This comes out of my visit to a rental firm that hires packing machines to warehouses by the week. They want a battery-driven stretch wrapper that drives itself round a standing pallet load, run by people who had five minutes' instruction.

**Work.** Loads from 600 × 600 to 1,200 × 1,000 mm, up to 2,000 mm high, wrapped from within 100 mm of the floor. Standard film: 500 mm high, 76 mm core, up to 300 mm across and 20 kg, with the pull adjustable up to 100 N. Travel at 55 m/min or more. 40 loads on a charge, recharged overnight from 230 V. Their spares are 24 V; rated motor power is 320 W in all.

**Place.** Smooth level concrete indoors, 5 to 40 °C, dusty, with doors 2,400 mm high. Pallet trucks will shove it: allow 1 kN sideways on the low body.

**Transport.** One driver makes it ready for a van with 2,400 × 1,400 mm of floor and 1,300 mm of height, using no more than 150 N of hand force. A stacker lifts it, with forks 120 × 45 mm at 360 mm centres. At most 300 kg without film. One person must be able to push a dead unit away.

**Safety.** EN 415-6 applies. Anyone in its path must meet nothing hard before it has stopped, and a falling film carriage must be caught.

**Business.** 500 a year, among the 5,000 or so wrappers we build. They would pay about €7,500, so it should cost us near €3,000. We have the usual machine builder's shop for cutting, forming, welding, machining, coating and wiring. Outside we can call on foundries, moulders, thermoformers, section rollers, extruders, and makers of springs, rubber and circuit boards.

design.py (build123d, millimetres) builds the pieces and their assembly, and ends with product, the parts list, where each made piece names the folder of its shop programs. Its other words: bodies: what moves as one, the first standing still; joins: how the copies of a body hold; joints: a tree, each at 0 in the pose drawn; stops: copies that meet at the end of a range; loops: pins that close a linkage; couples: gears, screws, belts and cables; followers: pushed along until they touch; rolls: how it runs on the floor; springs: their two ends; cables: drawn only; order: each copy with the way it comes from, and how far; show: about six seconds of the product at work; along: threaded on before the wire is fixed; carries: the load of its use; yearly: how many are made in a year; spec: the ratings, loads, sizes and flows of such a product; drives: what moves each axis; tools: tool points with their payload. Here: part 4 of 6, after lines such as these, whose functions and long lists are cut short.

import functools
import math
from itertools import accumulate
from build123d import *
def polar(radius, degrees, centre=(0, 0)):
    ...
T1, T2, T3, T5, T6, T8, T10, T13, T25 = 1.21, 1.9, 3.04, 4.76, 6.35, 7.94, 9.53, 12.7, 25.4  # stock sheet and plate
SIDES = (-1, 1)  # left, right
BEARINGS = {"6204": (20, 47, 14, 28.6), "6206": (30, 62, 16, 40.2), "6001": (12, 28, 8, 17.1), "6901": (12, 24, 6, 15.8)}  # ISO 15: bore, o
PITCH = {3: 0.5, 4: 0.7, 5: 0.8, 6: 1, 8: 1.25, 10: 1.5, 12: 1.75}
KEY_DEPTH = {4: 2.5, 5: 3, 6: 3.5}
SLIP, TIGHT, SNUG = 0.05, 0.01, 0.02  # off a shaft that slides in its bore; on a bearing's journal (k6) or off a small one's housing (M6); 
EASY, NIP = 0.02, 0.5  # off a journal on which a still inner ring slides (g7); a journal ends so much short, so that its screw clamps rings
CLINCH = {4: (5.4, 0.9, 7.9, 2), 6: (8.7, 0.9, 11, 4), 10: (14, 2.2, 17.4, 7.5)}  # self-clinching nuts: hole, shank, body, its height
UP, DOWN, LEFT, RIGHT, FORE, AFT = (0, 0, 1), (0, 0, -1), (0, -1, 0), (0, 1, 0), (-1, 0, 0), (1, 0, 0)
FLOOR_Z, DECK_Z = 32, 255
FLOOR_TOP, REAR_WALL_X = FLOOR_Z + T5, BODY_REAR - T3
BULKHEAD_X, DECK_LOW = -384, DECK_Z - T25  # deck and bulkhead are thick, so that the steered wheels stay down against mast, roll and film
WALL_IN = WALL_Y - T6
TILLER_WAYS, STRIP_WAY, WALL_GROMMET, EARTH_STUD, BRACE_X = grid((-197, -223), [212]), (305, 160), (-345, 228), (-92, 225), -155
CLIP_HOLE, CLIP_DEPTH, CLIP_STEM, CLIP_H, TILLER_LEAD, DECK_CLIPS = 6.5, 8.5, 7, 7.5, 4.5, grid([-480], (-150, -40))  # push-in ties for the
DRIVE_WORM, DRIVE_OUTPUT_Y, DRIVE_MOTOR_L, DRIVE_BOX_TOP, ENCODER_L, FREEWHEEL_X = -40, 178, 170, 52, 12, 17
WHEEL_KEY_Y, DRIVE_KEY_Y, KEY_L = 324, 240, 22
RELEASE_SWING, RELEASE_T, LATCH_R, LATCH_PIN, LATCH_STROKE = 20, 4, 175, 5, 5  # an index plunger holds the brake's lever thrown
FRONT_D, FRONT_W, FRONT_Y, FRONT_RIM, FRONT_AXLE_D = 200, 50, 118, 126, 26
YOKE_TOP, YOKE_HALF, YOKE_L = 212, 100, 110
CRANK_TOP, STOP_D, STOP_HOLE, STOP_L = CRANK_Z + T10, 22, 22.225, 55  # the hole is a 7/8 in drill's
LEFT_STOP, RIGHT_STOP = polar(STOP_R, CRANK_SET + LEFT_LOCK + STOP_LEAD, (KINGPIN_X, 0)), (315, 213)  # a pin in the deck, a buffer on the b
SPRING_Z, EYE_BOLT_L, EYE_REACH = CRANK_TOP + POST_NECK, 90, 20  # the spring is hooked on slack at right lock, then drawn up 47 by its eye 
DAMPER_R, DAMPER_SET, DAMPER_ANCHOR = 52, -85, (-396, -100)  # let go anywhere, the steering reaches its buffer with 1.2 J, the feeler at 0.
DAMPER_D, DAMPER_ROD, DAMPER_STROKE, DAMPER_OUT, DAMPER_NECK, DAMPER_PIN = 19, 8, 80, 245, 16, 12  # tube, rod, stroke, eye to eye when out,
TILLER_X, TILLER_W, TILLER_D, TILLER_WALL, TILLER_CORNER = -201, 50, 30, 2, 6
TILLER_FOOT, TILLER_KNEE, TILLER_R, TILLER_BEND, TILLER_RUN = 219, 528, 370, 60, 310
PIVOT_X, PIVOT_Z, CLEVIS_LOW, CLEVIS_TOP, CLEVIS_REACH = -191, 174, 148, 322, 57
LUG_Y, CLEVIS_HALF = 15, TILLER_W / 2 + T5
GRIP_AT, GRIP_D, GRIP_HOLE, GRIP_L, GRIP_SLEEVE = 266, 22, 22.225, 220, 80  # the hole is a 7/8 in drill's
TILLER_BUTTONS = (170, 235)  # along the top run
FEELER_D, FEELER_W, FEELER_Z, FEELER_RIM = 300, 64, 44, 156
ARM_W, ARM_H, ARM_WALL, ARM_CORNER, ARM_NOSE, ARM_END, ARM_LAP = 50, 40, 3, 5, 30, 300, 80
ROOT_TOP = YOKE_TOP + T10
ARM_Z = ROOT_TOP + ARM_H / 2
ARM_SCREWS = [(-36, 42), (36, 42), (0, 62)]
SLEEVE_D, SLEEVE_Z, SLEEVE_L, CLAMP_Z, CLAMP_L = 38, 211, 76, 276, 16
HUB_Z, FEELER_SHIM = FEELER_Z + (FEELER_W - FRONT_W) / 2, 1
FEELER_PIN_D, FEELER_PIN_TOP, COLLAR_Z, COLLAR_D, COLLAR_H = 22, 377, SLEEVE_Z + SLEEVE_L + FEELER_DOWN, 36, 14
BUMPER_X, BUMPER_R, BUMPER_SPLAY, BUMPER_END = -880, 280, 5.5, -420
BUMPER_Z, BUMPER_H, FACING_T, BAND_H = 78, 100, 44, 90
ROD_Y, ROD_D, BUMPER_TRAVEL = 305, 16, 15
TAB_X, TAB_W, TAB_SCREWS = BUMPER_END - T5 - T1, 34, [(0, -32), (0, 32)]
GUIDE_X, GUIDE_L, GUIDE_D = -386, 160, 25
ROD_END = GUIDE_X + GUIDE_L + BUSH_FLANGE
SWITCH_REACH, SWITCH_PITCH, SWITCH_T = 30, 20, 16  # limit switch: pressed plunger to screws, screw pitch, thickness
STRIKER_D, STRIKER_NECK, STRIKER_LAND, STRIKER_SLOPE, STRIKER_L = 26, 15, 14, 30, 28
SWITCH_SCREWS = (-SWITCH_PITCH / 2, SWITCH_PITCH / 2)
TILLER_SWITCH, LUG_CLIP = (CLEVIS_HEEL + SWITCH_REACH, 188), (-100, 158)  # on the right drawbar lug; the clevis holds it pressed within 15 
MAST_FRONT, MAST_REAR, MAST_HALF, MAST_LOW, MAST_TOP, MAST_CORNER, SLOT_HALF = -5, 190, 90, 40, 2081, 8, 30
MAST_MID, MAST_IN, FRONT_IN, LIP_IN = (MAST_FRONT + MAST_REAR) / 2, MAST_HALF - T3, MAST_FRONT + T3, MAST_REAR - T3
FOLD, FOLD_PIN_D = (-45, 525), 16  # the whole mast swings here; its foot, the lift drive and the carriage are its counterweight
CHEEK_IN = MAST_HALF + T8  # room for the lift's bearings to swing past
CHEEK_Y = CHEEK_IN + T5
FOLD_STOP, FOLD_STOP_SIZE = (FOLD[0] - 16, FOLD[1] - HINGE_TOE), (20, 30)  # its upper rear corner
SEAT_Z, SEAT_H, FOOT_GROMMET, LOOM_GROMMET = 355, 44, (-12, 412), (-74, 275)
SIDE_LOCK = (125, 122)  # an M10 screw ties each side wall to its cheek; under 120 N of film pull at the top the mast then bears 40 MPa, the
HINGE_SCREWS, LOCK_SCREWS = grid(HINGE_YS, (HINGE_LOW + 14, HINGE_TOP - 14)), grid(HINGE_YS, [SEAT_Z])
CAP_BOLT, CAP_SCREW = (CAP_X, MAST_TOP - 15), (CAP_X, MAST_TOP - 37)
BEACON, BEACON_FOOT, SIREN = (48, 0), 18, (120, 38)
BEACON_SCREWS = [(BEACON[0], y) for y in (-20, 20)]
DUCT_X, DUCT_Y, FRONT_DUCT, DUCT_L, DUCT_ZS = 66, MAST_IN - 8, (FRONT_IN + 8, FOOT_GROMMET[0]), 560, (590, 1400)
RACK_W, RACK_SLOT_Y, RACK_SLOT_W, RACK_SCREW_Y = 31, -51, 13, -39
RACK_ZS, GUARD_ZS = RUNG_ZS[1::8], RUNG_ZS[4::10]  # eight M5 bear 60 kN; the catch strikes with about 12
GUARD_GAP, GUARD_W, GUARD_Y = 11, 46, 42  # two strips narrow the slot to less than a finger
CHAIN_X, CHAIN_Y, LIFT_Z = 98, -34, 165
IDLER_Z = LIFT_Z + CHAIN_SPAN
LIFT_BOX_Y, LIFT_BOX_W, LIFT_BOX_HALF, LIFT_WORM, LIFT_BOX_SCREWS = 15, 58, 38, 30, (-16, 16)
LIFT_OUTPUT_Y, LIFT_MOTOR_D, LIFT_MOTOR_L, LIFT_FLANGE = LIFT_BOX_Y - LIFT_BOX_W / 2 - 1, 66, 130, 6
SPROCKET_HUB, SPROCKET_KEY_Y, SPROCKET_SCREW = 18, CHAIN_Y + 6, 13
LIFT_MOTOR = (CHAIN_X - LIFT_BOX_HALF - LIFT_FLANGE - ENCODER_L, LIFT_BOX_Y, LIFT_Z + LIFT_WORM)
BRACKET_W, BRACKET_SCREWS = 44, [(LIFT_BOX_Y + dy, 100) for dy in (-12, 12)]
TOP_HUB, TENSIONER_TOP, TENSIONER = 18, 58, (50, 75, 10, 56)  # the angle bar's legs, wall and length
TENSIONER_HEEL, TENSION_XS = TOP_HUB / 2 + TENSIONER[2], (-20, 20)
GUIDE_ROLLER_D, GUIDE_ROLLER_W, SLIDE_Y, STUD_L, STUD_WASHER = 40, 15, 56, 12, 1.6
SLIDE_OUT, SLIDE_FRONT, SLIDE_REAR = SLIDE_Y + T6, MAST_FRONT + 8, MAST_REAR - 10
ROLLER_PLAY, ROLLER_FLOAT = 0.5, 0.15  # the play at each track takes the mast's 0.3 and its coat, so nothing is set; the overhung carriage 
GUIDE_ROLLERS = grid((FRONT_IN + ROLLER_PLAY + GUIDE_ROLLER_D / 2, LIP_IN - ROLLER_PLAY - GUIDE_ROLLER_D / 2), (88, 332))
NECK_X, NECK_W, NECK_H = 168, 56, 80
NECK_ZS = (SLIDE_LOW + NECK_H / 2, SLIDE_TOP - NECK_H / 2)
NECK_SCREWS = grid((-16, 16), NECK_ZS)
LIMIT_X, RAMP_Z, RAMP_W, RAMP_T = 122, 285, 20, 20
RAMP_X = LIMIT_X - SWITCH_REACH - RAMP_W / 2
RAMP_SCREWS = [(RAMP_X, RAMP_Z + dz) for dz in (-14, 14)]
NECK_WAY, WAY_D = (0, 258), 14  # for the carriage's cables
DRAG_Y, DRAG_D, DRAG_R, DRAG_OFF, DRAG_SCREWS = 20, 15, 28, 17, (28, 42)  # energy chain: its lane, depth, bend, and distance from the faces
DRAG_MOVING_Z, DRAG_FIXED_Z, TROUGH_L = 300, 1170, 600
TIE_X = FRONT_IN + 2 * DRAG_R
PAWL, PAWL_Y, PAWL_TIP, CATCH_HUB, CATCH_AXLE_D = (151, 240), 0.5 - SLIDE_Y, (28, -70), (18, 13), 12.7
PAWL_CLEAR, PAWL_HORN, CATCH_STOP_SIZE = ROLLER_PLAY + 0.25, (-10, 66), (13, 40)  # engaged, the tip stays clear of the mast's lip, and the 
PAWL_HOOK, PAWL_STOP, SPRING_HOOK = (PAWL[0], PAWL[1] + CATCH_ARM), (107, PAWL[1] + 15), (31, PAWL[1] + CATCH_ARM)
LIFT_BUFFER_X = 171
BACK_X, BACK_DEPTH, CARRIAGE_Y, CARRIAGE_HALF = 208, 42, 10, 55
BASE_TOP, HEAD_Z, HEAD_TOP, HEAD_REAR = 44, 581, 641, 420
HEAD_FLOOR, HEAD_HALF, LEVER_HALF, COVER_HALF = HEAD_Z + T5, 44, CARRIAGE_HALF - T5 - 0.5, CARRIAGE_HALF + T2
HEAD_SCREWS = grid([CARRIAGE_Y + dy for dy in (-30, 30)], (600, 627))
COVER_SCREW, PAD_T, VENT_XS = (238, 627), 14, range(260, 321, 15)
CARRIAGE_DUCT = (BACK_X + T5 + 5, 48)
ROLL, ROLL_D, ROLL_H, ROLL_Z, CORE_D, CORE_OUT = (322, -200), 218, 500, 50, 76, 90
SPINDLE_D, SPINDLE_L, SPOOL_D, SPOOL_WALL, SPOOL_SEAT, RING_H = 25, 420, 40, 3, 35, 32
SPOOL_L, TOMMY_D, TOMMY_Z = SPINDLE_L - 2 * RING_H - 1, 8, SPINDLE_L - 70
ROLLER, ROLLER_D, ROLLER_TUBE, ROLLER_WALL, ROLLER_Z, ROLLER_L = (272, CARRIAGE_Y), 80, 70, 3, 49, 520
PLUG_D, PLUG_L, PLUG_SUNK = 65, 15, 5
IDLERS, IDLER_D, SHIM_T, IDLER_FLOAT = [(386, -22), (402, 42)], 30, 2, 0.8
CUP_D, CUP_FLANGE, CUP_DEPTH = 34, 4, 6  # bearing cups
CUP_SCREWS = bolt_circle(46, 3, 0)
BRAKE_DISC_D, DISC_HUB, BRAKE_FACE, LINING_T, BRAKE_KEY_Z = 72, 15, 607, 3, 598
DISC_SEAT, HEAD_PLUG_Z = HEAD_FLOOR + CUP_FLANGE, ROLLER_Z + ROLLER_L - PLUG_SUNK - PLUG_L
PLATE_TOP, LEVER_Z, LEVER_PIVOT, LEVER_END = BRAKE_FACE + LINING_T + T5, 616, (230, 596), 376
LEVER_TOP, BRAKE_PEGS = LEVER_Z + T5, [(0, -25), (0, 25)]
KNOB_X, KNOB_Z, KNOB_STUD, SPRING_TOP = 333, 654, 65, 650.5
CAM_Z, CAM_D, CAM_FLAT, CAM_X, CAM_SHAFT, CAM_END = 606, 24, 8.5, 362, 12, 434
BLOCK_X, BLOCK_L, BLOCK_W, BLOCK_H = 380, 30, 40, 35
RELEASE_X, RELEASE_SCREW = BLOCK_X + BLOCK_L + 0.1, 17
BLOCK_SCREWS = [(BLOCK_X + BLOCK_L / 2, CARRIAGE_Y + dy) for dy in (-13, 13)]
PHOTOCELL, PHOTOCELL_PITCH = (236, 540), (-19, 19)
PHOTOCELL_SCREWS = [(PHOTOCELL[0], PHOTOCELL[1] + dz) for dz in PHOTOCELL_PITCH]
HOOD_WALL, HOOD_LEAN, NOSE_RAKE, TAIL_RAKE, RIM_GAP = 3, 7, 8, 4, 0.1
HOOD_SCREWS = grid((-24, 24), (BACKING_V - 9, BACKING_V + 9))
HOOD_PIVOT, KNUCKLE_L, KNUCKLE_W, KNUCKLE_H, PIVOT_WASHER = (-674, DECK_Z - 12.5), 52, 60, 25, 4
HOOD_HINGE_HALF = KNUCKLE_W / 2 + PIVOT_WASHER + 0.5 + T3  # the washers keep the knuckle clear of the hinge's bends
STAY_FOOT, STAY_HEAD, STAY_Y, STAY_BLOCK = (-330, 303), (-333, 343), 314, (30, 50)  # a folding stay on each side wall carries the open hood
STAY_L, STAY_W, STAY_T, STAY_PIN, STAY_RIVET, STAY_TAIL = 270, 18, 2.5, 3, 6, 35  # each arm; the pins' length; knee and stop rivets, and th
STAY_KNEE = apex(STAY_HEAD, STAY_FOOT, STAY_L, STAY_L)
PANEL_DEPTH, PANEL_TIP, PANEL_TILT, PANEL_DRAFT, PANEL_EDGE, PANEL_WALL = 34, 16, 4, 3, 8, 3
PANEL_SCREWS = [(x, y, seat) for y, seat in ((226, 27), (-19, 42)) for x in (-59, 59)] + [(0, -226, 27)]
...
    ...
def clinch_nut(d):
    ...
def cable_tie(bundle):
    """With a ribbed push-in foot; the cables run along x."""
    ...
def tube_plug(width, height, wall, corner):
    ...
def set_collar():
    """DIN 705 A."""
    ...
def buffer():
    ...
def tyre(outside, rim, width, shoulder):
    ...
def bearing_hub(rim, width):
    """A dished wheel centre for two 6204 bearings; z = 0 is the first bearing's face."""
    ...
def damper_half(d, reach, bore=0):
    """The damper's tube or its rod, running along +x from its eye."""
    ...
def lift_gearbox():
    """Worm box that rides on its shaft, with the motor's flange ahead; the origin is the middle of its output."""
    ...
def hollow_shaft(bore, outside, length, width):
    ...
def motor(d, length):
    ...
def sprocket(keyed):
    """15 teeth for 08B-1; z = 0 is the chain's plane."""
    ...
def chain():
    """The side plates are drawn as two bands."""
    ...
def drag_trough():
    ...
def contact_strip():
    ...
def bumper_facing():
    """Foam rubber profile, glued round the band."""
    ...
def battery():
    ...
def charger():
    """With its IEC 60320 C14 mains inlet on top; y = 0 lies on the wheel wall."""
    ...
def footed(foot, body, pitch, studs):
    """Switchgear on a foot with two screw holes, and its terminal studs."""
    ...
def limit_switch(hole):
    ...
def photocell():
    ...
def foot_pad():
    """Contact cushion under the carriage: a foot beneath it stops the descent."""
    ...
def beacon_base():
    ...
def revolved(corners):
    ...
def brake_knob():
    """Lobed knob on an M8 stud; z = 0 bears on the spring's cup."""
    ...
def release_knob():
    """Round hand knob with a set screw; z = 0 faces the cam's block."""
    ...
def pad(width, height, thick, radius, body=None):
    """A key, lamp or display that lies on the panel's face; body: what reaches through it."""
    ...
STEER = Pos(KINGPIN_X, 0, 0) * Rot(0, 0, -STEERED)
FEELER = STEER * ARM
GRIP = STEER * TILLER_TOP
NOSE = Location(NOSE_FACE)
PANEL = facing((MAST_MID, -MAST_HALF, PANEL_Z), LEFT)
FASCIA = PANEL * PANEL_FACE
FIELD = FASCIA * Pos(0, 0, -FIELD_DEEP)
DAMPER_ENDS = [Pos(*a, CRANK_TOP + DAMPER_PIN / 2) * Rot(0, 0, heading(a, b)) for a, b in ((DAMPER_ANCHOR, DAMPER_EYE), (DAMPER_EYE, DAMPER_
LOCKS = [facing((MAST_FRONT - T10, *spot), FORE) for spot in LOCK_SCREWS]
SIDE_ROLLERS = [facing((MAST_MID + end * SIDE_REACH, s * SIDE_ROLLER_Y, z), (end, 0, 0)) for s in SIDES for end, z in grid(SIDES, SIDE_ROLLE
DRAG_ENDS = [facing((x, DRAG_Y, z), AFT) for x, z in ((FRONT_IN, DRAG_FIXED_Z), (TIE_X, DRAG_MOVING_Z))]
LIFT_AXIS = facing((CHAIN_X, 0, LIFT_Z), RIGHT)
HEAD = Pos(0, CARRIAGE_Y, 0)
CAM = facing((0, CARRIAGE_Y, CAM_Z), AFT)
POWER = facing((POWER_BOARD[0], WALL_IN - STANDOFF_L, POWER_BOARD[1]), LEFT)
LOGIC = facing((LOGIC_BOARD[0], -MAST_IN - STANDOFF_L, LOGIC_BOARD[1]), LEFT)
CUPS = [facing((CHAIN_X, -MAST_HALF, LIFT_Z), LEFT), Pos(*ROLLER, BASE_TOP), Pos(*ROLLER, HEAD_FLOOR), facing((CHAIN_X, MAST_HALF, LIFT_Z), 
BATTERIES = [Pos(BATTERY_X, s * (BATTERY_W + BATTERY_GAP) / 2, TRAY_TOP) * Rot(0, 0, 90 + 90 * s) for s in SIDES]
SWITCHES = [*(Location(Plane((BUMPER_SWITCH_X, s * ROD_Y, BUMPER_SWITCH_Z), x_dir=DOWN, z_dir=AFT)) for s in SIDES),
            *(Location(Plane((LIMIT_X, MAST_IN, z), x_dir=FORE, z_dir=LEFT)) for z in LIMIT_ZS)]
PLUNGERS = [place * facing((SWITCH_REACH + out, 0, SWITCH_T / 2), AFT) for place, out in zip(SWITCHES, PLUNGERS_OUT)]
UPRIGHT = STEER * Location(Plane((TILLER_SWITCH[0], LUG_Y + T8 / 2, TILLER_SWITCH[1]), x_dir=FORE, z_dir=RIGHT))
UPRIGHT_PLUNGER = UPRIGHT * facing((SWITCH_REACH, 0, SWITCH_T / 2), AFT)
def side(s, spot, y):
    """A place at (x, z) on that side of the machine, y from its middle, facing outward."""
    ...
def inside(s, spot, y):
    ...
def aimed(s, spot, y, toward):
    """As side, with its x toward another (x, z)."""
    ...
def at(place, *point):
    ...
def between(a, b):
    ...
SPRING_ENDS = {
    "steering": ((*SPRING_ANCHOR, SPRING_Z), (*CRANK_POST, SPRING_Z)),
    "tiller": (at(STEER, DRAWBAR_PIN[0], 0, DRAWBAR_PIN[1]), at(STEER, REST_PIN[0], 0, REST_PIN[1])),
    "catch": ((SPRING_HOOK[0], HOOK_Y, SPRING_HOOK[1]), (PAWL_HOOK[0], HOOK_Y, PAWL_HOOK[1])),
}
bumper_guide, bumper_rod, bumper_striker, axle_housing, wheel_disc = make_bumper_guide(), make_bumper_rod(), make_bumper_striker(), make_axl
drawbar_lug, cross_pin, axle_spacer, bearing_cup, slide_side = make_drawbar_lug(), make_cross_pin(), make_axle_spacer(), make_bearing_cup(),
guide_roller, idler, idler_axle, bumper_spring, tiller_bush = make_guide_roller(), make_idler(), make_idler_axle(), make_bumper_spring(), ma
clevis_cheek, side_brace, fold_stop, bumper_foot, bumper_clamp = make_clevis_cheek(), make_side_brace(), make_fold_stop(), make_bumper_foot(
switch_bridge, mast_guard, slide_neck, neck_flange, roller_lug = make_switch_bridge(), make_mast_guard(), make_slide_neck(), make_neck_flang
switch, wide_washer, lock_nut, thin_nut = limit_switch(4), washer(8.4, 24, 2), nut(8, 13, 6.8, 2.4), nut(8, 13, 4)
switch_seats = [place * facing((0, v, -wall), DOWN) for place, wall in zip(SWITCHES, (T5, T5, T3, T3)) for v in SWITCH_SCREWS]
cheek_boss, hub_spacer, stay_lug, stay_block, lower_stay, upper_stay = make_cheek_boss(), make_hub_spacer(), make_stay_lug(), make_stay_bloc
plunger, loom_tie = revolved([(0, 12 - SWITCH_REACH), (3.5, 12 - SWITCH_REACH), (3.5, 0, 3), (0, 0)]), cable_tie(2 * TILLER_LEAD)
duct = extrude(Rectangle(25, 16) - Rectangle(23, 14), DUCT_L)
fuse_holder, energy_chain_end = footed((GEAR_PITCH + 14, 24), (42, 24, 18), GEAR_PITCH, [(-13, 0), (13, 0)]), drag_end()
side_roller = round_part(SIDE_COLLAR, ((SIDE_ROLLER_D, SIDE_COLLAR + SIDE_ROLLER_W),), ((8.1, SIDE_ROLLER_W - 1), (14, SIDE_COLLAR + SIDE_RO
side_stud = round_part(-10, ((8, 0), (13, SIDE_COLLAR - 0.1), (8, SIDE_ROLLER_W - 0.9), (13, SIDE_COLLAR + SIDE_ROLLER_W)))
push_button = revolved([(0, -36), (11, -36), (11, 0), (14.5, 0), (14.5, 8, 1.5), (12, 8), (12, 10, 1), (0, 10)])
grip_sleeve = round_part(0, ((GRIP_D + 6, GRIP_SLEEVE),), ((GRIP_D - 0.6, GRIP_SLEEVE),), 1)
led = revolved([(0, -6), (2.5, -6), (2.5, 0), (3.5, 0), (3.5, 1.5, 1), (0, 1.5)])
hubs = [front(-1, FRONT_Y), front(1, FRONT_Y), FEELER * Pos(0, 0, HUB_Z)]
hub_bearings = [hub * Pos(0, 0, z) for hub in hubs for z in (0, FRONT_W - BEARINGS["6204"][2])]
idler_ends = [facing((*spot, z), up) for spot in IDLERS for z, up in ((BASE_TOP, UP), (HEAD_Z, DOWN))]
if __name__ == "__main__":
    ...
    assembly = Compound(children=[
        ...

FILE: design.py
        between(*SPRING_ENDS["steering"]) * make_steering_spring(),  # Steering spring-1
        Pos(*LEFT_STOP, CRANK_TOP - STOP_L) * make_steering_stop(),  # Steering stop-1
        facing((BULKHEAD_X, *RIGHT_STOP), FORE) * buffer(),  # Steering buffer-1
        Pos(*DAMPER_ANCHOR, CRANK_TOP - STOP_L) * make_damper_post(),  # Damper post-1
        DAMPER_ENDS[0] * damper_half(DAMPER_D, DAMPER_OUT - DAMPER_STROKE - DAMPER_NECK - 4, DAMPER_ROD + 0.1),  # Damper tube-1
        DAMPER_ENDS[1] * damper_half(DAMPER_ROD, DAMPER_OUT - DAMPER_STROKE - DAMPER_NECK - 4),  # Damper rod-1
        *[place * Pos(0, 0, -DAMPER_PIN / 2) * shoulder_screw(6, DAMPER_PIN) for place in DAMPER_ENDS],  # Damper screw
        *[facing((*spot, DECK_LOW), DOWN) * Rot(0, 0, 90) * loom_tie for spot in DECK_CLIPS],  # Loom tie
        STEER * Pos(0, 0, (FRONT_D + FRONT_AXLE_D) / 2) * loom_tie,  # Loom tie-3
        STEER * inside(1, LUG_CLIP, LUG_Y - T8 / 2) * cable_tie(TILLER_LEAD),  # Lead tie-1
        UPRIGHT * limit_switch(4.3),  # Tiller switch-1
        UPRIGHT_PLUNGER * plunger,  # Tiller plunger-1
        *[UPRIGHT * Pos(0, v, SWITCH_T) * button_screw(4, 20) for v in SWITCH_SCREWS],  # Tiller switch screw
        *[hub * bearing_hub(FRONT_RIM, FRONT_W) for hub in hubs[:2]],  # Front hub
        *[hub * tyre(FRONT_D, FRONT_RIM, FRONT_W, 16) for hub in hubs[:2]],  # Front tyre
        *[place * outer_ring("6204") for place in hub_bearings],  # Hub bearing outer
        *[place * inner_ring("6204") for place in hub_bearings],  # Hub bearing inner
        *[hub * Pos(0, 0, BEARINGS["6204"][2]) * hub_spacer for hub in hubs],  # Hub spacer

        *[STEER * Pos(0, s * (CLEVIS_HALF - T5 / 2), 0) * clevis_cheek for s in SIDES],  # Clevis cheek
        STEER * Pos(TILLER_X - (TILLER_D + T8) / 2, 0, CLEVIS_LOW) * make_clevis_web(),  # Clevis web-1
        STEER * make_tiller(),  # Tiller-1
        STEER * Pos(TILLER_X, 0, TILLER_FOOT - T5) * make_tiller_foot(),  # Tiller foot-1
        STEER * Pos(TILLER_X, 0, TILLER_FOOT) * Rot(180, 0, 0) * grommet(WAY_D, T5, TILLER_LEAD),  # Tiller grommet-1
        STEER * inside(1, (PIVOT_X, PIVOT_Z), CLEVIS_HALF) * make_tiller_pin(),  # Tiller pin-1
        *[STEER * side(s, (PIVOT_X, PIVOT_Z), LUG_Y + T8 / 2) * tiller_bush for s in SIDES],  # Tiller bush
        between(*SPRING_ENDS["tiller"]) * make_tiller_spring(),  # Tiller spring-1
        GRIP * facing((GRIP_AT, -GRIP_L / 2, 0), RIGHT) * make_grip_bar(),  # Grip bar-1
        *[GRIP * side(s, (GRIP_AT, 0), GRIP_L / 2 - GRIP_SLEEVE) * grip_sleeve for s in SIDES],  # Grip sleeve
        *[GRIP * side(s, (GRIP_AT, 0), GRIP_L / 2) * round_part(-12, ((GRIP_D - 2 * TILLER_WALL + RIBS, 0), (GRIP_D + 6, 4)), (), 1) for s in SIDES],  # Grip plug
        GRIP * facing((TILLER_RUN, 0, 0), AFT) * tube_plug(TILLER_D, TILLER_W, TILLER_WALL, TILLER_CORNER),  # Tiller plug-1
        *[GRIP * Pos(x, 0, TILLER_D / 2) * round_part(-16, ((16, -5), (17.3, -TILLER_WALL), (16.3, 0), (20, 2), (14, 4)), (), 0.2) for x in TILLER_BUTTONS],  # Tiller button

        STEER * Pos(0, 0, YOKE_TOP) * make_feeler_root(),  # Feeler root-1
        *[STEER * Pos(*spot, ROOT_TOP) * button_screw(8, 25) for spot in ARM_SCREWS],  # Arm screw
        *[STEER * facing((*spot, YOKE_TOP - T6), DOWN) * lock_nut for spot in ARM_SCREWS],  # Arm nut
        FEELER * Pos(0, 0, ARM_Z) * make_feeler_arm(),  # Feeler arm-1
        *[FEELER * facing((x, 0, ARM_Z), out) * tube_plug(ARM_H, ARM_W, ARM_WALL, ARM_CORNER) for x, out in ((-ARM_NOSE, FORE), (ARM_END, AFT))],  # Arm plug
        FEELER * Pos(0, 0, SLEEVE_Z) * make_feeler_sleeve(),  # Feeler sleeve-1
        FEELER * facing((-FEELER_PIN_D / 2 - CLAMP_L, 0, CLAMP_Z), FORE) * cap_screw(8, CLAMP_L),  # Clamp screw-1
        FEELER * Pos(0, 0, HUB_Z + NIP) * make_feeler_pin(),  # Feeler pin-1
        FEELER * Pos(0, 0, HUB_Z + FRONT_W) * washer(20.1, 28, FEELER_SHIM),  # Feeler shim-1
        FEELER * Pos(0, 0, COLLAR_Z) * set_collar(),  # Feeler collar-1
        FEELER * facing((FEELER_PIN_D / 2 + 8, 0, COLLAR_Z + COLLAR_H / 2), AFT) * set_screw(6, 8),  # Collar screw-1
        hubs[2] * bearing_hub(FEELER_RIM, FEELER_W),  # Feeler hub-1
        FEELER * Pos(0, 0, FEELER_Z) * tyre(FEELER_D, FEELER_RIM, FEELER_W, 31),  # Feeler tyre-1

        Pos(0, 0, BUMPER_Z) * make_bumper_band(),  # Bumper band-1
        Pos(0, 0, BUMPER_Z) * bumper_facing(),  # Bumper facing-1
        Pos(0, 0, BUMPER_Z) * contact_strip(),  # Contact strip-1
        *[Pos(BUMPER_END, s * ROD_Y, BUMPER_Z) * bumper_foot for s in SIDES],  # Bumper foot
        *[Pos(TAB_X, s * ROD_Y, BUMPER_Z) * bumper_clamp for s in SIDES],  # Bumper clamp
        *[facing((BUMPER_END, s * ROD_Y, BUMPER_Z + z), AFT) * button_screw(5, 10) for s in SIDES for _, z in TAB_SCREWS],  # Band screw
        *[facing((BUMPER_END, s * ROD_Y, BUMPER_Z), AFT) * bumper_rod for s in SIDES],  # Bumper rod
        *[facing((BUMPER_END, s * ROD_Y, BUMPER_Z), AFT) * bumper_spring for s in SIDES],  # Bumper spring
        *[facing((x, s * ROD_Y, BUMPER_Z), out) * bush() for x, out in ((GUIDE_X, FORE), (GUIDE_X + GUIDE_L, AFT)) for s in SIDES],  # Bumper bush
        *[facing((ROD_END, s * ROD_Y, BUMPER_Z), AFT) * bumper_striker for s in SIDES],  # Bumper striker
        *[facing((ROD_END + STRIKER_L, s * ROD_Y, BUMPER_Z), AFT) * button_screw(8, 40) for s in SIDES],  # Striker screw
        *[place * switch for place in SWITCHES],  # Limit switch
        *[place * plunger for place in PLUNGERS],  # Switch plunger
        *[place * washer(4.3, 9, 0.8) for place in switch_seats],  # Switch washer
        *[place * Pos(0, 0, 0.8) * button_screw(4, 20) for place in switch_seats],  # Switch screw

        Pos() * make_mast(),  # Mast-1
        Pos(FRONT_IN, 0, 0) * make_hinge_backing(),  # Hinge backing-1
        *[place * cap_screw(8, 25) for place in LOCKS],  # Lock screw
        *[inside(s, SIDE_LOCK, MAST_IN) * clinch_nut(10) for s in SIDES],  # Side lock nut
        *[side(s, SIDE_LOCK, CHEEK_Y) * cap_screw(10, 25) for s in SIDES],  # Side lock screw
        Pos() * make_mast_hinge(),  # Mast hinge-1
        *[facing((MAST_FRONT - T6, *spot), FORE) * button_screw(8, 20) for spot in HINGE_SCREWS],  # Hinge screw
        inside(-1, FOLD, CHEEK_Y) * make_fold_pin(),  # Fold pin-1
        *[Pos(FOLD_STOP[0], s * (CHEEK_IN - T10 / 2), FOLD_STOP[1]) * fold_stop for s in SIDES],  # Fold stop
        Pos(LIP_IN, 0, 0) * make_mast_rack(),  # Mast rack-1
        *[facing((MAST_REAR, RACK_SCREW_Y, z), AFT) * button_screw(5, 10) for z in RACK_ZS],  # Rack screw
        *[Pos(MAST_REAR + T2 / 2, 0, 0) * Rot(0, 0, 90 - 90 * s) * mast_guard for s in SIDES],  # Mast guard
        *[facing((MAST_REAR - T3, GUARD_Y, z), FORE) * clinch_nut(4) for z in GUARD_ZS],  # Guard nut
        *[facing((MAST_REAR + T2, s * GUARD_Y, z), AFT) * button_screw(4, 10) for z in GUARD_ZS for s in SIDES],  # Guard screw
        Pos(0, 0, MAST_TOP) * make_mast_cap(),  # Mast cap-1
        *[side(s, CAP_BOLT, MAST_HALF) * wide_washer for s in SIDES],  # Cap bolt washer
        *[side(s, CAP_BOLT, MAST_HALF + 2) * button_screw(8, 12) for s in SIDES],  # Cap bolt
        *[side(s, CAP_SCREW, MAST_HALF) * washer(5.3, 15, 1.2) for s in SIDES],  # Cap washer
        *[side(s, CAP_SCREW, MAST_HALF + 1.2) * button_screw(5, 10) for s in SIDES],  # Cap screw
        Pos(*BEACON, MAST_TOP + T5) * beacon_base(),  # Beacon base-1
        Pos(*BEACON, MAST_TOP + T5 + BEACON_FOOT) * revolved([(0, 0), (31, 0), (29, 50, 24), (0, 50)]),  # Beacon lens-1
        *[facing((*spot, MAST_TOP), DOWN) * button_screw(4, 16) for spot in BEACON_SCREWS],  # Beacon screw
        Pos(*SIREN, MAST_TOP + T5) * round_part(-26, ((22, 0), (29, 6))),  # Siren-1
        facing((*SIREN, MAST_TOP), DOWN) * nut(22, 27, 5),  # Siren nut-1
        *[place * Pos(0, 0, z) * duct for place in (Pos(DUCT_X, -DUCT_Y), Pos(*FRONT_DUCT) * Rot(0, 0, 90)) for z in DUCT_ZS],  # Cable duct
        side(-1, PANEL_GROMMET, MAST_IN) * grommet(32, T3),  # Panel grommet-1
        facing((FRONT_IN, *FOOT_GROMMET), FORE) * grommet(32, T3),  # Foot grommet-1
        *[place * energy_chain_end for place in DRAG_ENDS],  # Energy chain end
        *[DRAG_ENDS[0] * Pos(x, 0, -T3) * round_part(0, ((5, 12),), (), 0.1) for x in DRAG_SCREWS],  # Energy chain stud
        *[DRAG_ENDS[0] * Pos(x, 0, 3) * nut(5, 8, 4.7, 1.5) for x in DRAG_SCREWS],  # Energy chain nut
        *[DRAG_ENDS[1] * Pos(x, 0, 3) * button_screw(5, 8) for x in DRAG_SCREWS],  # Energy chain screw
        Pos(FRONT_IN, DRAG_Y, DRAG_FIXED_Z - TROUGH_L - 5) * drag_trough(),  # Guide trough-1

        Pos(CHAIN_X, LIFT_BOX_Y, LIFT_Z) * lift_gearbox(),  # Lift gearbox-1
        LIFT_AXIS * Pos(0, 0, LIFT_OUTPUT_Y) * hollow_shaft(15, 25, LIFT_BOX_W + 2, 5),  # Lift output-1
        LIFT_AXIS * Pos(0, 0, LIFT_OUTPUT_Y + LIFT_BOX_W + 2) * make_lift_spacer(),  # Lift spacer-1
        facing(LIFT_MOTOR, FORE) * round_part(-ENCODER_L, ((LIFT_MOTOR_D, 0),)),  # Lift encoder-1
        facing(LIFT_MOTOR, FORE) * motor(LIFT_MOTOR_D, LIFT_MOTOR_L),  # Lift motor-1
        Pos(0, LIFT_BOX_Y, 0) * make_torque_bracket(),  # Torque bracket-1
        *[facing((MAST_FRONT, *spot), FORE) * button_screw(6, 12) for spot in BRACKET_SCREWS],  # Bracket screw
        *[facing((CHAIN_X + dx, LIFT_BOX_Y, LIFT_Z - LIFT_BOX_HALF - T5), DOWN) * cap_screw(6, 16) for dx in LIFT_BOX_SCREWS],  # Lift box screw
        LIFT_AXIS * make_lift_shaft(),  # Lift shaft-1
        LIFT_AXIS * Pos(7.5 - KEY_DEPTH[5], 0, LIFT_BOX_Y) * key(5, KEY_L),  # Lift key-1
        LIFT_AXIS * Pos(0, 0, CHAIN_Y) * sprocket(True),  # Lift sprocket-1
        LIFT_AXIS * facing((10 + 6 - KEY_DEPTH[6] + 8, 0, CHAIN_Y + SPROCKET_SCREW), AFT) * set_screw(5, 8),  # Sprocket screw-1
        *[place * bearing_cup for place in CUPS],  # Bearing cup
        *[place * facing((0, 0, CUP_FLANGE), DOWN) * outer_ring("6001") for place in CUPS],  # Cup bearing outer
        *[place * facing((0, 0, CUP_FLANGE), DOWN) * inner_ring("6001") for place in CUPS],  # Cup bearing inner
        *[place * Pos(*spot, CUP_FLANGE) * button_screw(4, 10) for place in CUPS for spot in CUP_SCREWS],  # Cup screw
        Pos(CHAIN_X, CHAIN_Y, LIFT_Z) * chain(),  # Chain-1
        facing((CHAIN_X, CHAIN_Y - TENSIONER_HEEL, IDLER_Z + TENSIONER_TOP), DOWN) * Rot(0, 0, 180) * make_chain_tensioner(),  # Chain tensioner-1
        facing((CHAIN_X, CHAIN_Y, IDLER_Z), RIGHT) * sprocket(False),  # Top sprocket-1
        facing((CHAIN_X, CHAIN_Y - TOP_HUB / 2, IDLER_Z), RIGHT) * washer(10.1, 20, TOP_HUB),  # Top sprocket bearing-1
        facing((CHAIN_X, CHAIN_Y + TOP_HUB / 2, IDLER_Z), RIGHT) * washer(10.5, 20, 2),  # Top sprocket washer-1
        facing((CHAIN_X, CHAIN_Y + TOP_HUB / 2 + 2, IDLER_Z), RIGHT) * cap_screw(10, 30),  # Top sprocket screw-1
        *[facing((CHAIN_X + dx, CHAIN_Y, IDLER_Z + TENSIONER_TOP - TENSIONER[2]), DOWN) * hex_screw(8, 55, 13, 5.3) for dx in TENSION_XS],  # Tension screw
        *[Pos(CHAIN_X + dx, CHAIN_Y, MAST_TOP + T5) * lock_nut for dx in TENSION_XS],  # Tension nut
        *[facing((LIFT_BUFFER_X, 0, z), up) * buffer() for z, up in ((FLOOR_TOP, UP), (MAST_TOP, DOWN))],  # Lift buffer
        *[facing((LIFT_BUFFER_X, 0, z), out) * thin_nut for z, out in ((FLOOR_Z, DOWN), (MAST_TOP + T5, UP))],  # Buffer nut

        *[Pos(0, s * (SLIDE_Y + T6 / 2), 0) * slide_side for s in SIDES],  # Slide side
        Pos(NECK_X, 0, 0) * make_slide_web(),  # Slide web-1
        Pos(TIE_X, 0, 0) * make_slide_tie(),  # Slide tie-1
        *[Pos(at(place, 0, 0, -T5 / 2)) * Rot(0, 0, 180 * (place.position.Y < 0)) * roller_lug for place in SIDE_ROLLERS],  # Roller lug
        *[place * side_roller for place in SIDE_ROLLERS],  # Side roller
        *[place * side_stud for place in SIDE_ROLLERS],  # Side roller stud
        *[place * facing((0, 0, -T5), DOWN) * thin_nut for place in SIDE_ROLLERS],  # Side roller nut
        *[Pos(NECK_X, 0, z) * slide_neck for z in NECK_ZS],  # Slide neck
        *[Pos(BACK_X, 0, z) * neck_flange for z in NECK_ZS],  # Neck flange
        *[facing((x, *NECK_WAY), out) * grommet(WAY_D, T5, 6) for x, out in ((NECK_X, FORE), (BACK_X, AFT))],  # Neck grommet
        *[side(s, spot, SLIDE_OUT) * washer(8.4, 16, STUD_WASHER) for s in SIDES for spot in GUIDE_ROLLERS],  # Stud washer
        *[side(s, spot, SLIDE_OUT + STUD_WASHER + ROLLER_FLOAT) * guide_roller for s in SIDES for spot in GUIDE_ROLLERS],  # Guide roller

        *[side(s, spot, SLIDE_OUT + STUD_WASHER) * shoulder_screw(8, STUD_L) for s in SIDES for spot in GUIDE_ROLLERS],  # Roller stud
        *[inside(s, spot, SLIDE_Y) * thin_nut for s in SIDES for spot in GUIDE_ROLLERS],  # Stud nut
        Pos(RAMP_X, SLIDE_OUT, RAMP_Z) * make_switch_ramp(),  # Switch ramp-1
        *[inside(1, spot, SLIDE_Y) * button_screw(5, 20) for spot in RAMP_SCREWS],  # Ramp screw
        inside(-1, PAWL, SLIDE_OUT) * make_catch_axle(),  # Catch axle-1
        *[side(s, PAWL, SLIDE_OUT) * washer(6.4, 18, 1.6) for s in SIDES],  # Catch washer
        *[side(s, PAWL, SLIDE_OUT + 1.6) * button_screw(6, 12) for s in SIDES],  # Catch screw
        Pos(PAWL[0], PAWL_Y, PAWL[1]) * make_catch_pawl(),  # Catch pawl-1
        inside(-1, PAWL, -PAWL_Y) * make_catch_hub(),  # Catch hub-1
        Pos(PAWL[0], CHAIN_Y, PAWL[1]) * make_chain_anchor(),  # Chain anchor-1
        Pos(PAWL[0], -PAWL_Y - T6, PAWL[1]) * Rot(0, 90, 0) * make_catch_crank(),  # Catch crank-1
        inside(-1, PAWL_STOP, SLIDE_Y) * cap_screw(6, 8),  # Pawl stop-1
        Pos(PAWL[0] + PAWL_HORN[0], -SLIDE_Y, PAWL[1] + PAWL_HORN[1]) * make_catch_stop(),  # Catch stop-1
        inside(1, PAWL_HOOK, -PAWL_Y) * necked_pin(18),  # Pawl pin-1
        inside(1, SPRING_HOOK, SLIDE_OUT) * necked_pin(25),  # Spring pin-1
        between(*SPRING_ENDS["catch"]) * make_catch_spring(),  # Catch spring-1

        HEAD * make_carriage_back(),  # Carriage back-1
        Pos(0, 0, BASE_TOP) * make_carriage_base(),  # Carriage base-1
        Pos(0, 0, BASE_TOP - T8) * foot_pad(),  # Foot pad-1
        Pos(*CARRIAGE_DUCT, NECK_WAY[1] + 30) * extrude(Rectangle(10, 10) - Rectangle(8, 8), 220),  # Carriage duct-1
        *[facing((BACK_X + T5, *spot), AFT) * button_screw(8, 16) for spot in NECK_SCREWS],  # Neck screw
        HEAD * make_head_plate(),  # Head plate-1
        *[facing((BACK_X + 2 * T5, *spot), AFT) * button_screw(5, 10) for spot in HEAD_SCREWS],  # Head screw
        HEAD * make_head_cover(),  # Head cover-1
        *[HEAD * side(s, COVER_SCREW, COVER_HALF) * button_screw(5, 8) for s in SIDES],  # Cover screw
        HEAD * Pos(ROLLER[0], 0, HEAD_TOP) * round_part(-5, ((17, -T2), (15.8, 0), (21, 5)), ((13.6, 3), (0, 5)), 0.2),  # Cover plug-1
        Pos(*ROLLER, ROLLER_Z) * make_roller_tube(),  # Roller tube-1
        Pos(*ROLLER, ROLLER_Z) * washer(ROLLER_TUBE, ROLLER_D, ROLLER_L),  # Roller sleeve-1
        facing((*ROLLER, ROLLER_Z + PLUG_SUNK + PLUG_L), DOWN) * make_roller_foot(),  # Roller foot-1
        Pos(*ROLLER, HEAD_PLUG_Z) * make_roller_head(),  # Roller head-1
        Pos(*ROLLER, DISC_SEAT) * make_brake_disc(),  # Brake disc-1
        Pos(*ROLLER, BRAKE_KEY_Z) * Pos(6 - KEY_DEPTH[4], 0) * key(4, 12),  # Brake key-1
        Pos(*ROLLER, BRAKE_KEY_Z) * facing((0, 6 + 8 - SLIP / 2, 0), RIGHT) * set_screw(4, 8),  # Disc set screw-1
        Pos(*ROLLER, BRAKE_FACE) * washer(38, BRAKE_DISC_D, LINING_T),  # Brake lining-1
        Pos(*ROLLER, PLATE_TOP - T5) * make_pressure_plate(),  # Pressure plate-1
        *[facing((*ROLLER, LEVER_Z), DOWN) * Pos(*spot) * cap_screw(5, 8) for spot in BRAKE_PEGS],  # Brake peg
        Pos(*ROLLER, PLATE_TOP + 16) * set_screw(5, 16),  # Setting screw-1
        Pos(*ROLLER, LEVER_TOP) * nut(5, 8, 4.7),  # Setting nut-1
        HEAD * make_brake_lever(),  # Brake lever-1
        HEAD * side(1, LEVER_PIVOT, 0) * make_lever_pin(),  # Lever pin-1
        HEAD * Pos(KNOB_X, 0, LEVER_TOP) * make_brake_spring(),  # Brake spring-1
        HEAD * Pos(KNOB_X, 0, SPRING_TOP) * make_spring_cup(),  # Spring cup-1
        HEAD * Pos(KNOB_X, 0, HEAD_FLOOR) * nut(8, 13, 24),  # Knob nut-1
        HEAD * Pos(KNOB_X, 0, KNOB_Z) * brake_knob(),  # Brake knob-1
        HEAD * Pos(BLOCK_X + BLOCK_L / 2, 0, HEAD_FLOOR) * make_cam_block(),  # Cam block-1
        *[Pos(*spot, HEAD_FLOOR + BLOCK_H) * cap_screw(5, 40) for spot in BLOCK_SCREWS],  # Block screw
        CAM * Pos(0, 0, CAM_X) * make_release_cam(),  # Release cam-1
        CAM * Pos(0, 0, RELEASE_X) * release_knob(),  # Release knob-1
        CAM * facing((6 + 8 - SLIP / 2, 0, RELEASE_X + RELEASE_SCREW), AFT) * set_screw(5, 8),  # Release screw-1
        *[Pos(*spot, BASE_TOP + SHIM_T) * idler for spot in IDLERS],  # Idler
        *[Pos(*spot, BASE_TOP) * idler_axle for spot in IDLERS],  # Idler axle
        *[place * washer(12.1, 18, SHIM_T) for place in idler_ends[::2]],  # Idler shim
        *[place * Pos(0, 0, SHIM_T) * outer_ring("6901") for place in idler_ends],  # Idler bearing outer
        *[place * Pos(0, 0, SHIM_T) * inner_ring("6901") for place in idler_ends],  # Idler bearing inner
        *[facing((*spot, z), out) * button_screw(6, 16) for z, out in ((BASE_TOP - T8, DOWN), (HEAD_FLOOR, UP)) for spot in IDLERS],  # Idler screw
        HEAD * side(1, PHOTOCELL, CARRIAGE_HALF) * photocell(),  # Photocell-1
        *[HEAD * side(1, spot, CARRIAGE_HALF + 25) * cap_screw(4, 30) for spot in PHOTOCELL_SCREWS],  # Photocell screw
        Pos(*ROLL, BASE_TOP) * make_roll_spindle(),  # Roll spindle-1
        Pos(*ROLL, BASE_TOP + SPINDLE_L) * washer(10.5, 30, 2.5),  # Spindle washer-1
        facing((*ROLL, BASE_TOP - T8), DOWN) * button_screw(10, 25),  # Spindle stud-1
        Pos(*ROLL, BASE_TOP + SPINDLE_L + 2.5) * button_screw(10, 20),  # Spindle screw-1
        Pos(*ROLL, BASE_TOP) * make_spool_foot(),  # Spool foot-1
        Pos(*ROLL, BASE_TOP + RING_H) * make_spool_tube(),  # Spool tube-1
        Pos(*ROLL, BASE_TOP + RING_H + SPOOL_L) * make_spool_head(),  # Spool head-1
        Pos(*ROLL, ROLL_Z) * washer(CORE_D, CORE_OUT, ROLL_H + 2),  # Film core-1
        Pos(*ROLL, ROLL_Z + 1) * tyre(ROLL_D, CORE_OUT, ROLL_H, 4),  # Film roll-1

        Pos() * make_hood(),  # Hood-1
        NOSE * make_hood_hinge(),  # Hood hinge-1
        *[NOSE * Pos(*spot, T3) * button_screw(5, 12) for spot in HOOD_SCREWS],  # Hood screw
        NOSE * Pos(0, 0, -HOOD_WALL) * make_hood_backing(),  # Hood backing-1
        *[inside(s, HOOD_PIVOT, HOOD_HINGE_HALF - T3) * washer(8.4, 23, PIVOT_WASHER) for s in SIDES],  # Pivot washer
        side(-1, HOOD_PIVOT, HOOD_HINGE_HALF) * cap_screw(8, 90),  # Hood pivot-1
        side(1, HOOD_PIVOT, HOOD_HINGE_HALF) * lock_nut,  # Pivot nut-1
        *[aimed(s, STAY_HEAD, STAY_Y + STAY_PIN, polar(1, 90, STAY_HEAD)) * stay_block for s in SIDES],  # Stay block
        *[inside(s, STAY_HEAD, STAY_Y + STAY_PIN) * round_part(-10, ((7, 0),), ((6, 0),), 0.1) for s in SIDES],  # Stay insert
        *[aimed(s, STAY_KNEE, STAY_Y - STAY_PIN / 2, STAY_FOOT) * lower_stay for s in SIDES],  # Lower stay
        *[aimed(s, STAY_KNEE, STAY_Y + STAY_PIN / 2, STAY_HEAD) * upper_stay for s in SIDES],  # Upper stay
        *[inside(s, spot, y) * shoulder_screw(6, STAY_PIN) for spot, y in ((STAY_FOOT, STAY_Y), (STAY_HEAD, STAY_Y + STAY_PIN)) for s in SIDES],  # Stay screw

        PANEL * make_panel_shell(),  # Panel shell-1
        *[PANEL * Pos(x, y, -T3) * washer(4, PANEL_POST_D, STANDOFF_L) for x, y, _ in PANEL_SCREWS],  # Panel post
        *[PANEL * Pos(*spot) * cap_screw(4, 25) for spot in PANEL_SCREWS[:2]],  # Upper panel screw
        *[PANEL * Pos(*spot) * cap_screw(4, 40) for spot in PANEL_SCREWS[2:4]],  # Lower panel screw
        PANEL * Pos(*PANEL_SCREWS[4]) * cap_screw(4, 25),  # Chin screw-1
        FIELD * Pos(*GAUGE_LAMP) * pad(32, 13, 1.5, 6),  # Battery lamp-1
        FIELD * Pos(*DISPLAY) * pad(DISPLAY_SIZE[0] + 4, DISPLAY_SIZE[1] + 4, 1.5, 3, DISPLAY_SIZE),  # Display-1
        *[FIELD * Pos(*spot) * round_part(0, ((27, 1.5),)) for spot in ROUND_KEYS],  # Round key
        *[FIELD * Pos(*spot) * pad(37, 28, 1.5, 4) for spot in SQUARE_KEYS],  # Square key
        *[FIELD * Pos(*spot) * led for spot in PANEL_LEDS],  # Panel LED
        FASCIA * Pos(*SELECTOR, -PANEL_WALL) * round_part(-12, ((18, 0), (9, 8))),  # Selector-1
        FASCIA * Pos(*SELECTOR, 8 - PANEL_WALL) * round_part(0, ((6, 12),)),  # Selector shaft-1
        FIELD * Pos(*SELECTOR) * nut(9, 13, 2),  # Selector nut-1
        FASCIA * Pos(*SELECTOR, 1) * revolved([(10, 0), (26, 0), (26, 3), (22, 6, 3), (20, 22, 7), (0, 24), (0, 16), (3, 16), (3, 5), (10, 5)]),  # Selector knob-1
        FASCIA * Pos(*BUTTONS[0]) * push_button,  # Start button-1
        FASCIA * Pos(*BUTTONS[1]) * push_button,  # Power button-1
        FASCIA * Pos(*BUTTONS[2]) * push_button,  # Reset button-1
        FASCIA * Pos(*STOP_BUTTON) * washer(22.3, 52, 1),  # Stop ring-1
        FASCIA * Pos(*STOP_BUTTON, 1) * revolved([(0, -42), (11, -42), (11, 0), (14.5, 0), (14.5, 14), (20, 16), (20, 28, 7), (0, 30)]),  # Stop button-1
        *[FASCIA * facing((*spot, -PANEL_WALL), DOWN) * nut(22, 27, 5) for spot in (*BUTTONS, STOP_BUTTON)],  # Button nut
        LOGIC * make_logic_board(),  # Logic board-1
        POWER * make_power_board(),  # Power board-1
        *[board * Pos(*spot, -STANDOFF_L) * washer(3, STANDOFF_D, STANDOFF_L) for board, holes in ((LOGIC, LOGIC_HOLES), (POWER, POWER_HOLES)) for spot in holes],  # Standoff
        *[board * Pos(*spot, BOARD_T) * cap_screw(3, 8) for board, holes in ((LOGIC, LOGIC_HOLES), (POWER, POWER_HOLES)) for spot in holes],  # Board screw

        Pos(0, WALL_IN, 0) * make_electrics_plate(),  # Electrics plate-1
        Pos(0, -WALL_IN, 0) * charger(),  # Charger-1
        *[inside(s, spot, PLATE_Y) * button_screw(5, 10) for s in SIDES for spot in WALL_SCREWS],  # Wall screw
        inside(-1, EARTH_STUD, WALL_IN) * washer(5.3, 10, 1.8),  # Earth lug-1
        inside(-1, EARTH_STUD, WALL_IN - 1.8) * button_screw(5, 8),  # Earth screw-1
        inside(1, PLUG, PLATE_Y) * footed((GEAR_PITCH + 14, 20), (37, 70, 20), GEAR_PITCH, []),  # Battery plug-1
        inside(1, FUSE, PLATE_Y) * fuse_holder,  # Fuse holder-1
        inside(1, CONTROL_FUSE, PLATE_Y) * fuse_holder,  # Control fuse-1
        inside(1, CONTACTOR, PLATE_Y) * footed((GEAR_PITCH + 14, 24), (42, 66, 42), GEAR_PITCH, [(-13, 20), (13, 20)]),  # Contactor-1
        *[inside(1, spot, PLATE_Y - GEAR_FOOT) * button_screw(4, 10) for spot in GEAR_SCREWS],  # Switchgear screw
        *[side(1, spot, WALL_IN) * clinch_nut(4) for spot in GEAR_SCREWS],  # Switchgear nut
        Pos(*SAFETY_RELAY, DECK_Z) * Rot(0, 0, 90) * footed((RELAY_PITCH + 12, RELAY_SIZE[1]), RELAY_SIZE, RELAY_PITCH, []),  # Safety relay-1
        *[Pos(*spot, DECK_Z + GEAR_FOOT) * button_screw(4, 10) for spot in RELAY_SCREWS],  # Relay screw
        *[place * battery() for place in BATTERIES],  # Battery
        Pos(BATTERY_X, 0, BATTERY_TOP) * make_battery_clamp(),  # Battery clamp-1
        *[Pos(*spot, BATTERY_TOP + 15) * round_part(-240, ((6, 0),)) for spot in TIE_RODS],  # Tie rod
        *[Pos(*spot, BATTERY_TOP + T5) * nut(6, 10, 5.2, 1.8) for spot in TIE_RODS],  # Tie nut
    ])


# ---------------------------------------------------------------- product
BLUE, GREY, BLACK, RUBBER, PLATED = "#12304a paint", "#8f929c plastic", "black plastic", "black rubber", "zinc steel"
S235, S355, C45, FREE = "mild steel S235", "structural steel S355", "steel C45", "free-cutting steel 11SMnPb30"
PATCH = " with locking patch"  # DIN 267-28
DRIVE_UNIT = "worm gear motor 24 V 220 W 3200 rpm, gearbox 46.6:1, with spring-applied brake, Hall encoder and freewheel lever"
LIFT_UNIT = "worm gear motor 24 V 100 W 1600 rpm, self-locking gearbox 65:1, with Hall encoder"
WHEEL_BRAKE = "large-bore spring-applied brake 70 N m, 24 V 30 W, with self-resetting hand release and its NC monitoring switch"
SAFETY_EDGE = "foam rubber safety bumper 100x44 with NC contact chain, 24 V 0.5 A"
LIMIT_SWITCH = "roller plunger limit switch IP67, positive-opening NC, 24 V 3 A"
SIDE_ROLLER = "polyamide track roller 26x10 on a ball bearing, with M8 stud"
UPRIGHT_SWITCH = "roller plunger limit switch IP67, changeover, 24 V 3 A"
DAMPER = f"hydraulic damper {DAMPER_ROD}/{DAMPER_D} with eyes, stroke {DAMPER_STROKE}, 8 N s/mm in extension only, 1500 N, for any position"
STAY = f"folding lid stay 2 x {STAY_L} with friction knee and stop"
INDEX_PLUNGER = f"spring-loaded index plunger M8x0.75, pin {LATCH_PIN}"


def copies(name, first=1, last=None):
    return [f"{name}-{k}" for k in range(first, (last or first) + 1)]


def firsts(*names):
    return [f"{name}-1" for name in names]


def made(material, finish, *names):
    return {name: {"folder": name.lower().replace(" ", "_"), "material": material, "finish": finish} for name in names}


def bought(what, *names, **more):
    return {name: {"bought": what, **more} for name in names}


def thread(male, d, start, end, pitch=None):
    return {"male": male, "d": d, "pitch": pitch or PITCH[d], "from": start, "to": end}


def axial(male, d, start, end, pitch=None):
    return [thread(male, d, (0, 0, start), (0, 0, end), pitch)]


PIECES = {
    **made(S235, BLUE, "Chassis tub", "Bulkhead", "Rear wall", "Side tail", "Wheel wall", "Side brace", "Mast cheek", "Fold stop", "Fork channel", "Battery tray", "Deck", "Spring rack",
           "Hood knuckle", "Steering stop", "Bumper guide", "Drawbar lug", "Clevis cheek", "Tiller", "Grip bar", "Feeler arm", "Feeler sleeve", "Mast cap", "Slide side", "Slide web", "Slide neck",
           "Neck flange", "Carriage back", "Carriage base", "Head plate", "Head cover", "Switch bridge", "Mast seat", "Slide tie", "Roller lug",
           "Release quadrant", "Cheek boss", "Stay lug", "Damper post", "Tiller foot", "Catch stop"),
    **made(S235, PLATED, "Battery clamp", "Hood hinge", "Hood backing", "Torque bracket", "Lift spacer", "Bumper clamp", "Hinge backing", "Chain tensioner", "Brake lever", "Pressure plate"),
    **made(S235, "black paint", "Bumper foot", "Bumper rod"),
    **made(S355, BLUE, "Kingpin", "Front axle", "Steering yoke", "Cross pin", "Clevis web", "Feeler root", "Mast", "Mast hinge", "Mast rack"),
    **made(S355, PLATED, "Steering crank", "Crank shim"),
    **made(S355, "blackened steel", "Catch pawl", "Catch hub", "Catch crank", "Chain anchor"),
    **made(C45, "blackened steel", "Drive shaft", "Stub axle", "Lift shaft", "Brake disc"),
    **made(FREE, PLATED, "Axle housing", "Kingpin housing", "Spring post", "Tiller pin", "Fold pin", "Feeler pin", "Bearing cup", "Roller foot", "Roller head", "Lever pin",
           "Release cam", "Idler axle", "Roll spindle", "Catch axle", "Axle spacer", "Hub spacer", "Kingpin spacer", "Bumper striker"),
    **made("aluminium 6063-T6", "aluminium", "Idler", "Spool tube", "Roller tube"),
    **made("aluminium 5052-H32", "aluminium", "Electrics plate"),
    **made("aluminium 5052-H32", BLUE, "Mast guard"),
    **made("spring steel", "blackened steel", "Bumper band"),
    **made("acetal (POM)", BLACK, "Tiller bush", "Guide roller", "Spool foot", "Spool head", "Cam block", "Switch ramp", "Spring cup"),
    **made("spring steel", "steel", "Steering spring", "Tiller spring", "Catch spring", "Bumper spring", "Brake spring"),
    **made("ABS", GREY, "Hood", "Stay block"),
    **made("ABS", "#b4b6b8 plastic", "Panel shell"),
    **made("ABS", BLACK, "Wheel disc"),
    **made("FR4", "green plastic", "Power board", "Logic board"),

    **bought("ISO4762 M3x8", "Board screw"),
    **bought("ISO4762 M4x25", "Upper panel screw", finish="blackened steel"),
    **bought("ISO4762 M4x25", "Chin screw"),
    **bought("ISO4762 M4x30", "Photocell screw", finish="blackened steel"),
    **bought("ISO4762 M4x40", "Lower panel screw", finish="blackened steel"),
    **bought("ISO4762 M5x8" + PATCH, "Brake peg"),
    **bought("ISO4762 M5x40", "Block screw"),
    **bought("ISO4762 M6x8" + PATCH, "Pawl stop"),
    **bought("ISO4762 M6x16" + PATCH, "Lift box screw", "Rotor screw"),
    **bought("ISO4762 M6x50" + PATCH, "Stator screw"),
    **bought("ISO4762 M8x16", "Clamp screw"),
    **bought("ISO4762 M8x25" + PATCH, "Axle screw"),
    **bought("ISO4762 M8x25", "Lock screw"),
    **bought("ISO4017 M8x55" + PATCH, "Tension screw"),  # tight in the tensioner; their self-locking nuts on the cap are turned only until the chain is taut
    **bought("ISO4762 M8x45" + PATCH, "Draw screw"),
    **bought("ISO4762 M8x60" + PATCH, "Post screw"),
    **bought("ISO4762 M8x90", "Hood pivot"),
    **bought("ISO4762 M10x25", "Side lock screw"),  # 50 N m
    **bought("ISO4762 M10x30" + PATCH, "Top sprocket screw"),
    **bought("ISO4762 M12x25" + PATCH, "Kingpin screw"),
    **bought("ISO7380 M4x10", "Cup screw", "Switchgear screw", "Guard screw", "Relay screw"),
    **bought("ISO7380 M4x16", "Beacon screw"),
    **bought("ISO7380 M4x20", "Switch screw"),
    **bought("ISO7380 M4x20" + PATCH, "Tiller switch screw"),
    **bought("ISO7380 M5x8", "Cover screw", "Energy chain screw", finish="blackened steel"),
    **bought("ISO7380 M5x8", "Earth screw"),
    **bought("ISO7380 M5x10" + PATCH, "Wall screw", "Cap screw", "Head screw", "Band screw", "Rack screw"),
    **bought("ISO7380 M5x12" + PATCH, "Hood screw"),
    **bought("ISO7380 M5x20", "Ramp screw"),
    **bought("ISO7380 M6x12" + PATCH, "Catch screw", "Bracket screw"),
    **bought("ISO7380 M6x16" + PATCH, "Idler screw"),
    **bought("ISO7380 M8x12" + PATCH, "Cap bolt", finish="blackened steel"),
    **bought("ISO7380 M8x16" + PATCH, "End screw", "Neck screw"),
    **bought("ISO7380 M8x20" + PATCH, "Housing screw", "Hinge screw"),
    **bought("ISO7380 M8x25", "Arm screw"),
    **bought("ISO7380 M8x40" + PATCH, "Striker screw"),
    **bought("ISO7380 M10x20" + PATCH, "Spindle screw"),
    **bought("ISO7380 M10x25", "Spindle stud"),
    **bought("ISO10642 M4x12" + PATCH, "Disc screw", finish="blackened steel"),
    **bought("ISO4026 M4x8" + PATCH, "Disc set screw"),
    **bought("ISO4026 M5x8" + PATCH, "Release screw", "Sprocket screw"),
    **bought("ISO4026 M5x16", "Setting screw"),
    **bought("ISO4026 M6x8", "Collar screw"),
    **bought("shoulder screw ISO 7379 10x12 M8" + PATCH, "Roller stud", finish="blackened steel", threads=axial(True, 8, 0, -13)),
    **bought(f"shoulder screw ISO 7379 8x{DAMPER_PIN} M6" + PATCH, "Damper screw", finish="blackened steel", threads=axial(True, 6, 0, -11)),
    **bought(f"short shoulder screw 8x{STAY_PIN} M6" + PATCH, "Stay screw", finish="blackened steel", threads=axial(True, 6, 0, -11)),
    **bought("INSERT M6x10", "Stay insert"),
    **bought("ROD M6x240", "Tie rod"),
    **bought(f"eye bolt DIN 444 LB M10x{EYE_BOLT_L}", "Eye bolt", finish=PLATED, threads=axial(True, 10, -12, -EYE_BOLT_L)),
    **bought("ISO4032 M5", "Setting nut"),
    **bought("ISO4035 M8", "Buffer nut", "Stud nut", "Side roller nut"),
    **bought("ISO4035 M10", "Eye bolt lock nut"),
    **bought("ISO7040 M5", "Energy chain nut"),
    **bought("ISO7040 M6", "Tie nut"),
    **bought("ISO7040 M8", "Axle nut", "Pivot nut", "Arm nut", "Tension nut"),
    **bought("ISO7040 M10", "Eye bolt nut"),
    **bought("bare coupling nut DIN 6334 M8x24", "Knob nut", finish="steel", material=S235, threads=axial(False, 8, 0, 24)),
    **bought("STUD M5x12", "Energy chain stud"),
    **bought("CLINCH M4", "Guard nut", "Switchgear nut"),
    **bought("CLINCH M6", "Tray nut"),
    **bought("self-clinching nut M10 for 3 mm sheet", "Side lock nut", finish=PLATED, threads=axial(False, 10, -CLINCH[10][1], CLINCH[10][3])),
    **bought("STANDOFF M3x10", "Standoff"),
    **bought("STANDOFF M4x10", "Panel post"),
    **bought("ISO7089 M4", "Switch washer"),
    **bought("ISO7089 M8", "Stud washer"),
    **bought("ISO7089 M10", "Top sprocket washer"),
    **bought("toothed earth ring terminal M5", "Earth lug", finish="brass"),
    **bought("set collar DIN 705 A 22", "Feeler collar", finish=PLATED, threads=[thread(False, 6, (COLLAR_D / 2, 0, COLLAR_H / 2), (FEELER_PIN_D / 2, 0, COLLAR_H / 2))]),
    **bought("wide washer ISO 7093 M5", "Cap washer", finish=PLATED),
    **bought("wide washer ISO 7093 M6", "Catch washer", finish=PLATED),
    **bought("heavy washer DIN 6340 M8", "Draw washer", "Pivot washer", finish="blackened steel"),
    **bought("wide washer ISO 7093 M8", "End washer", "Post washer", "Cap bolt washer", finish=PLATED),
    **bought("wide washer ISO 7093 M10", "Spindle washer", finish=PLATED),
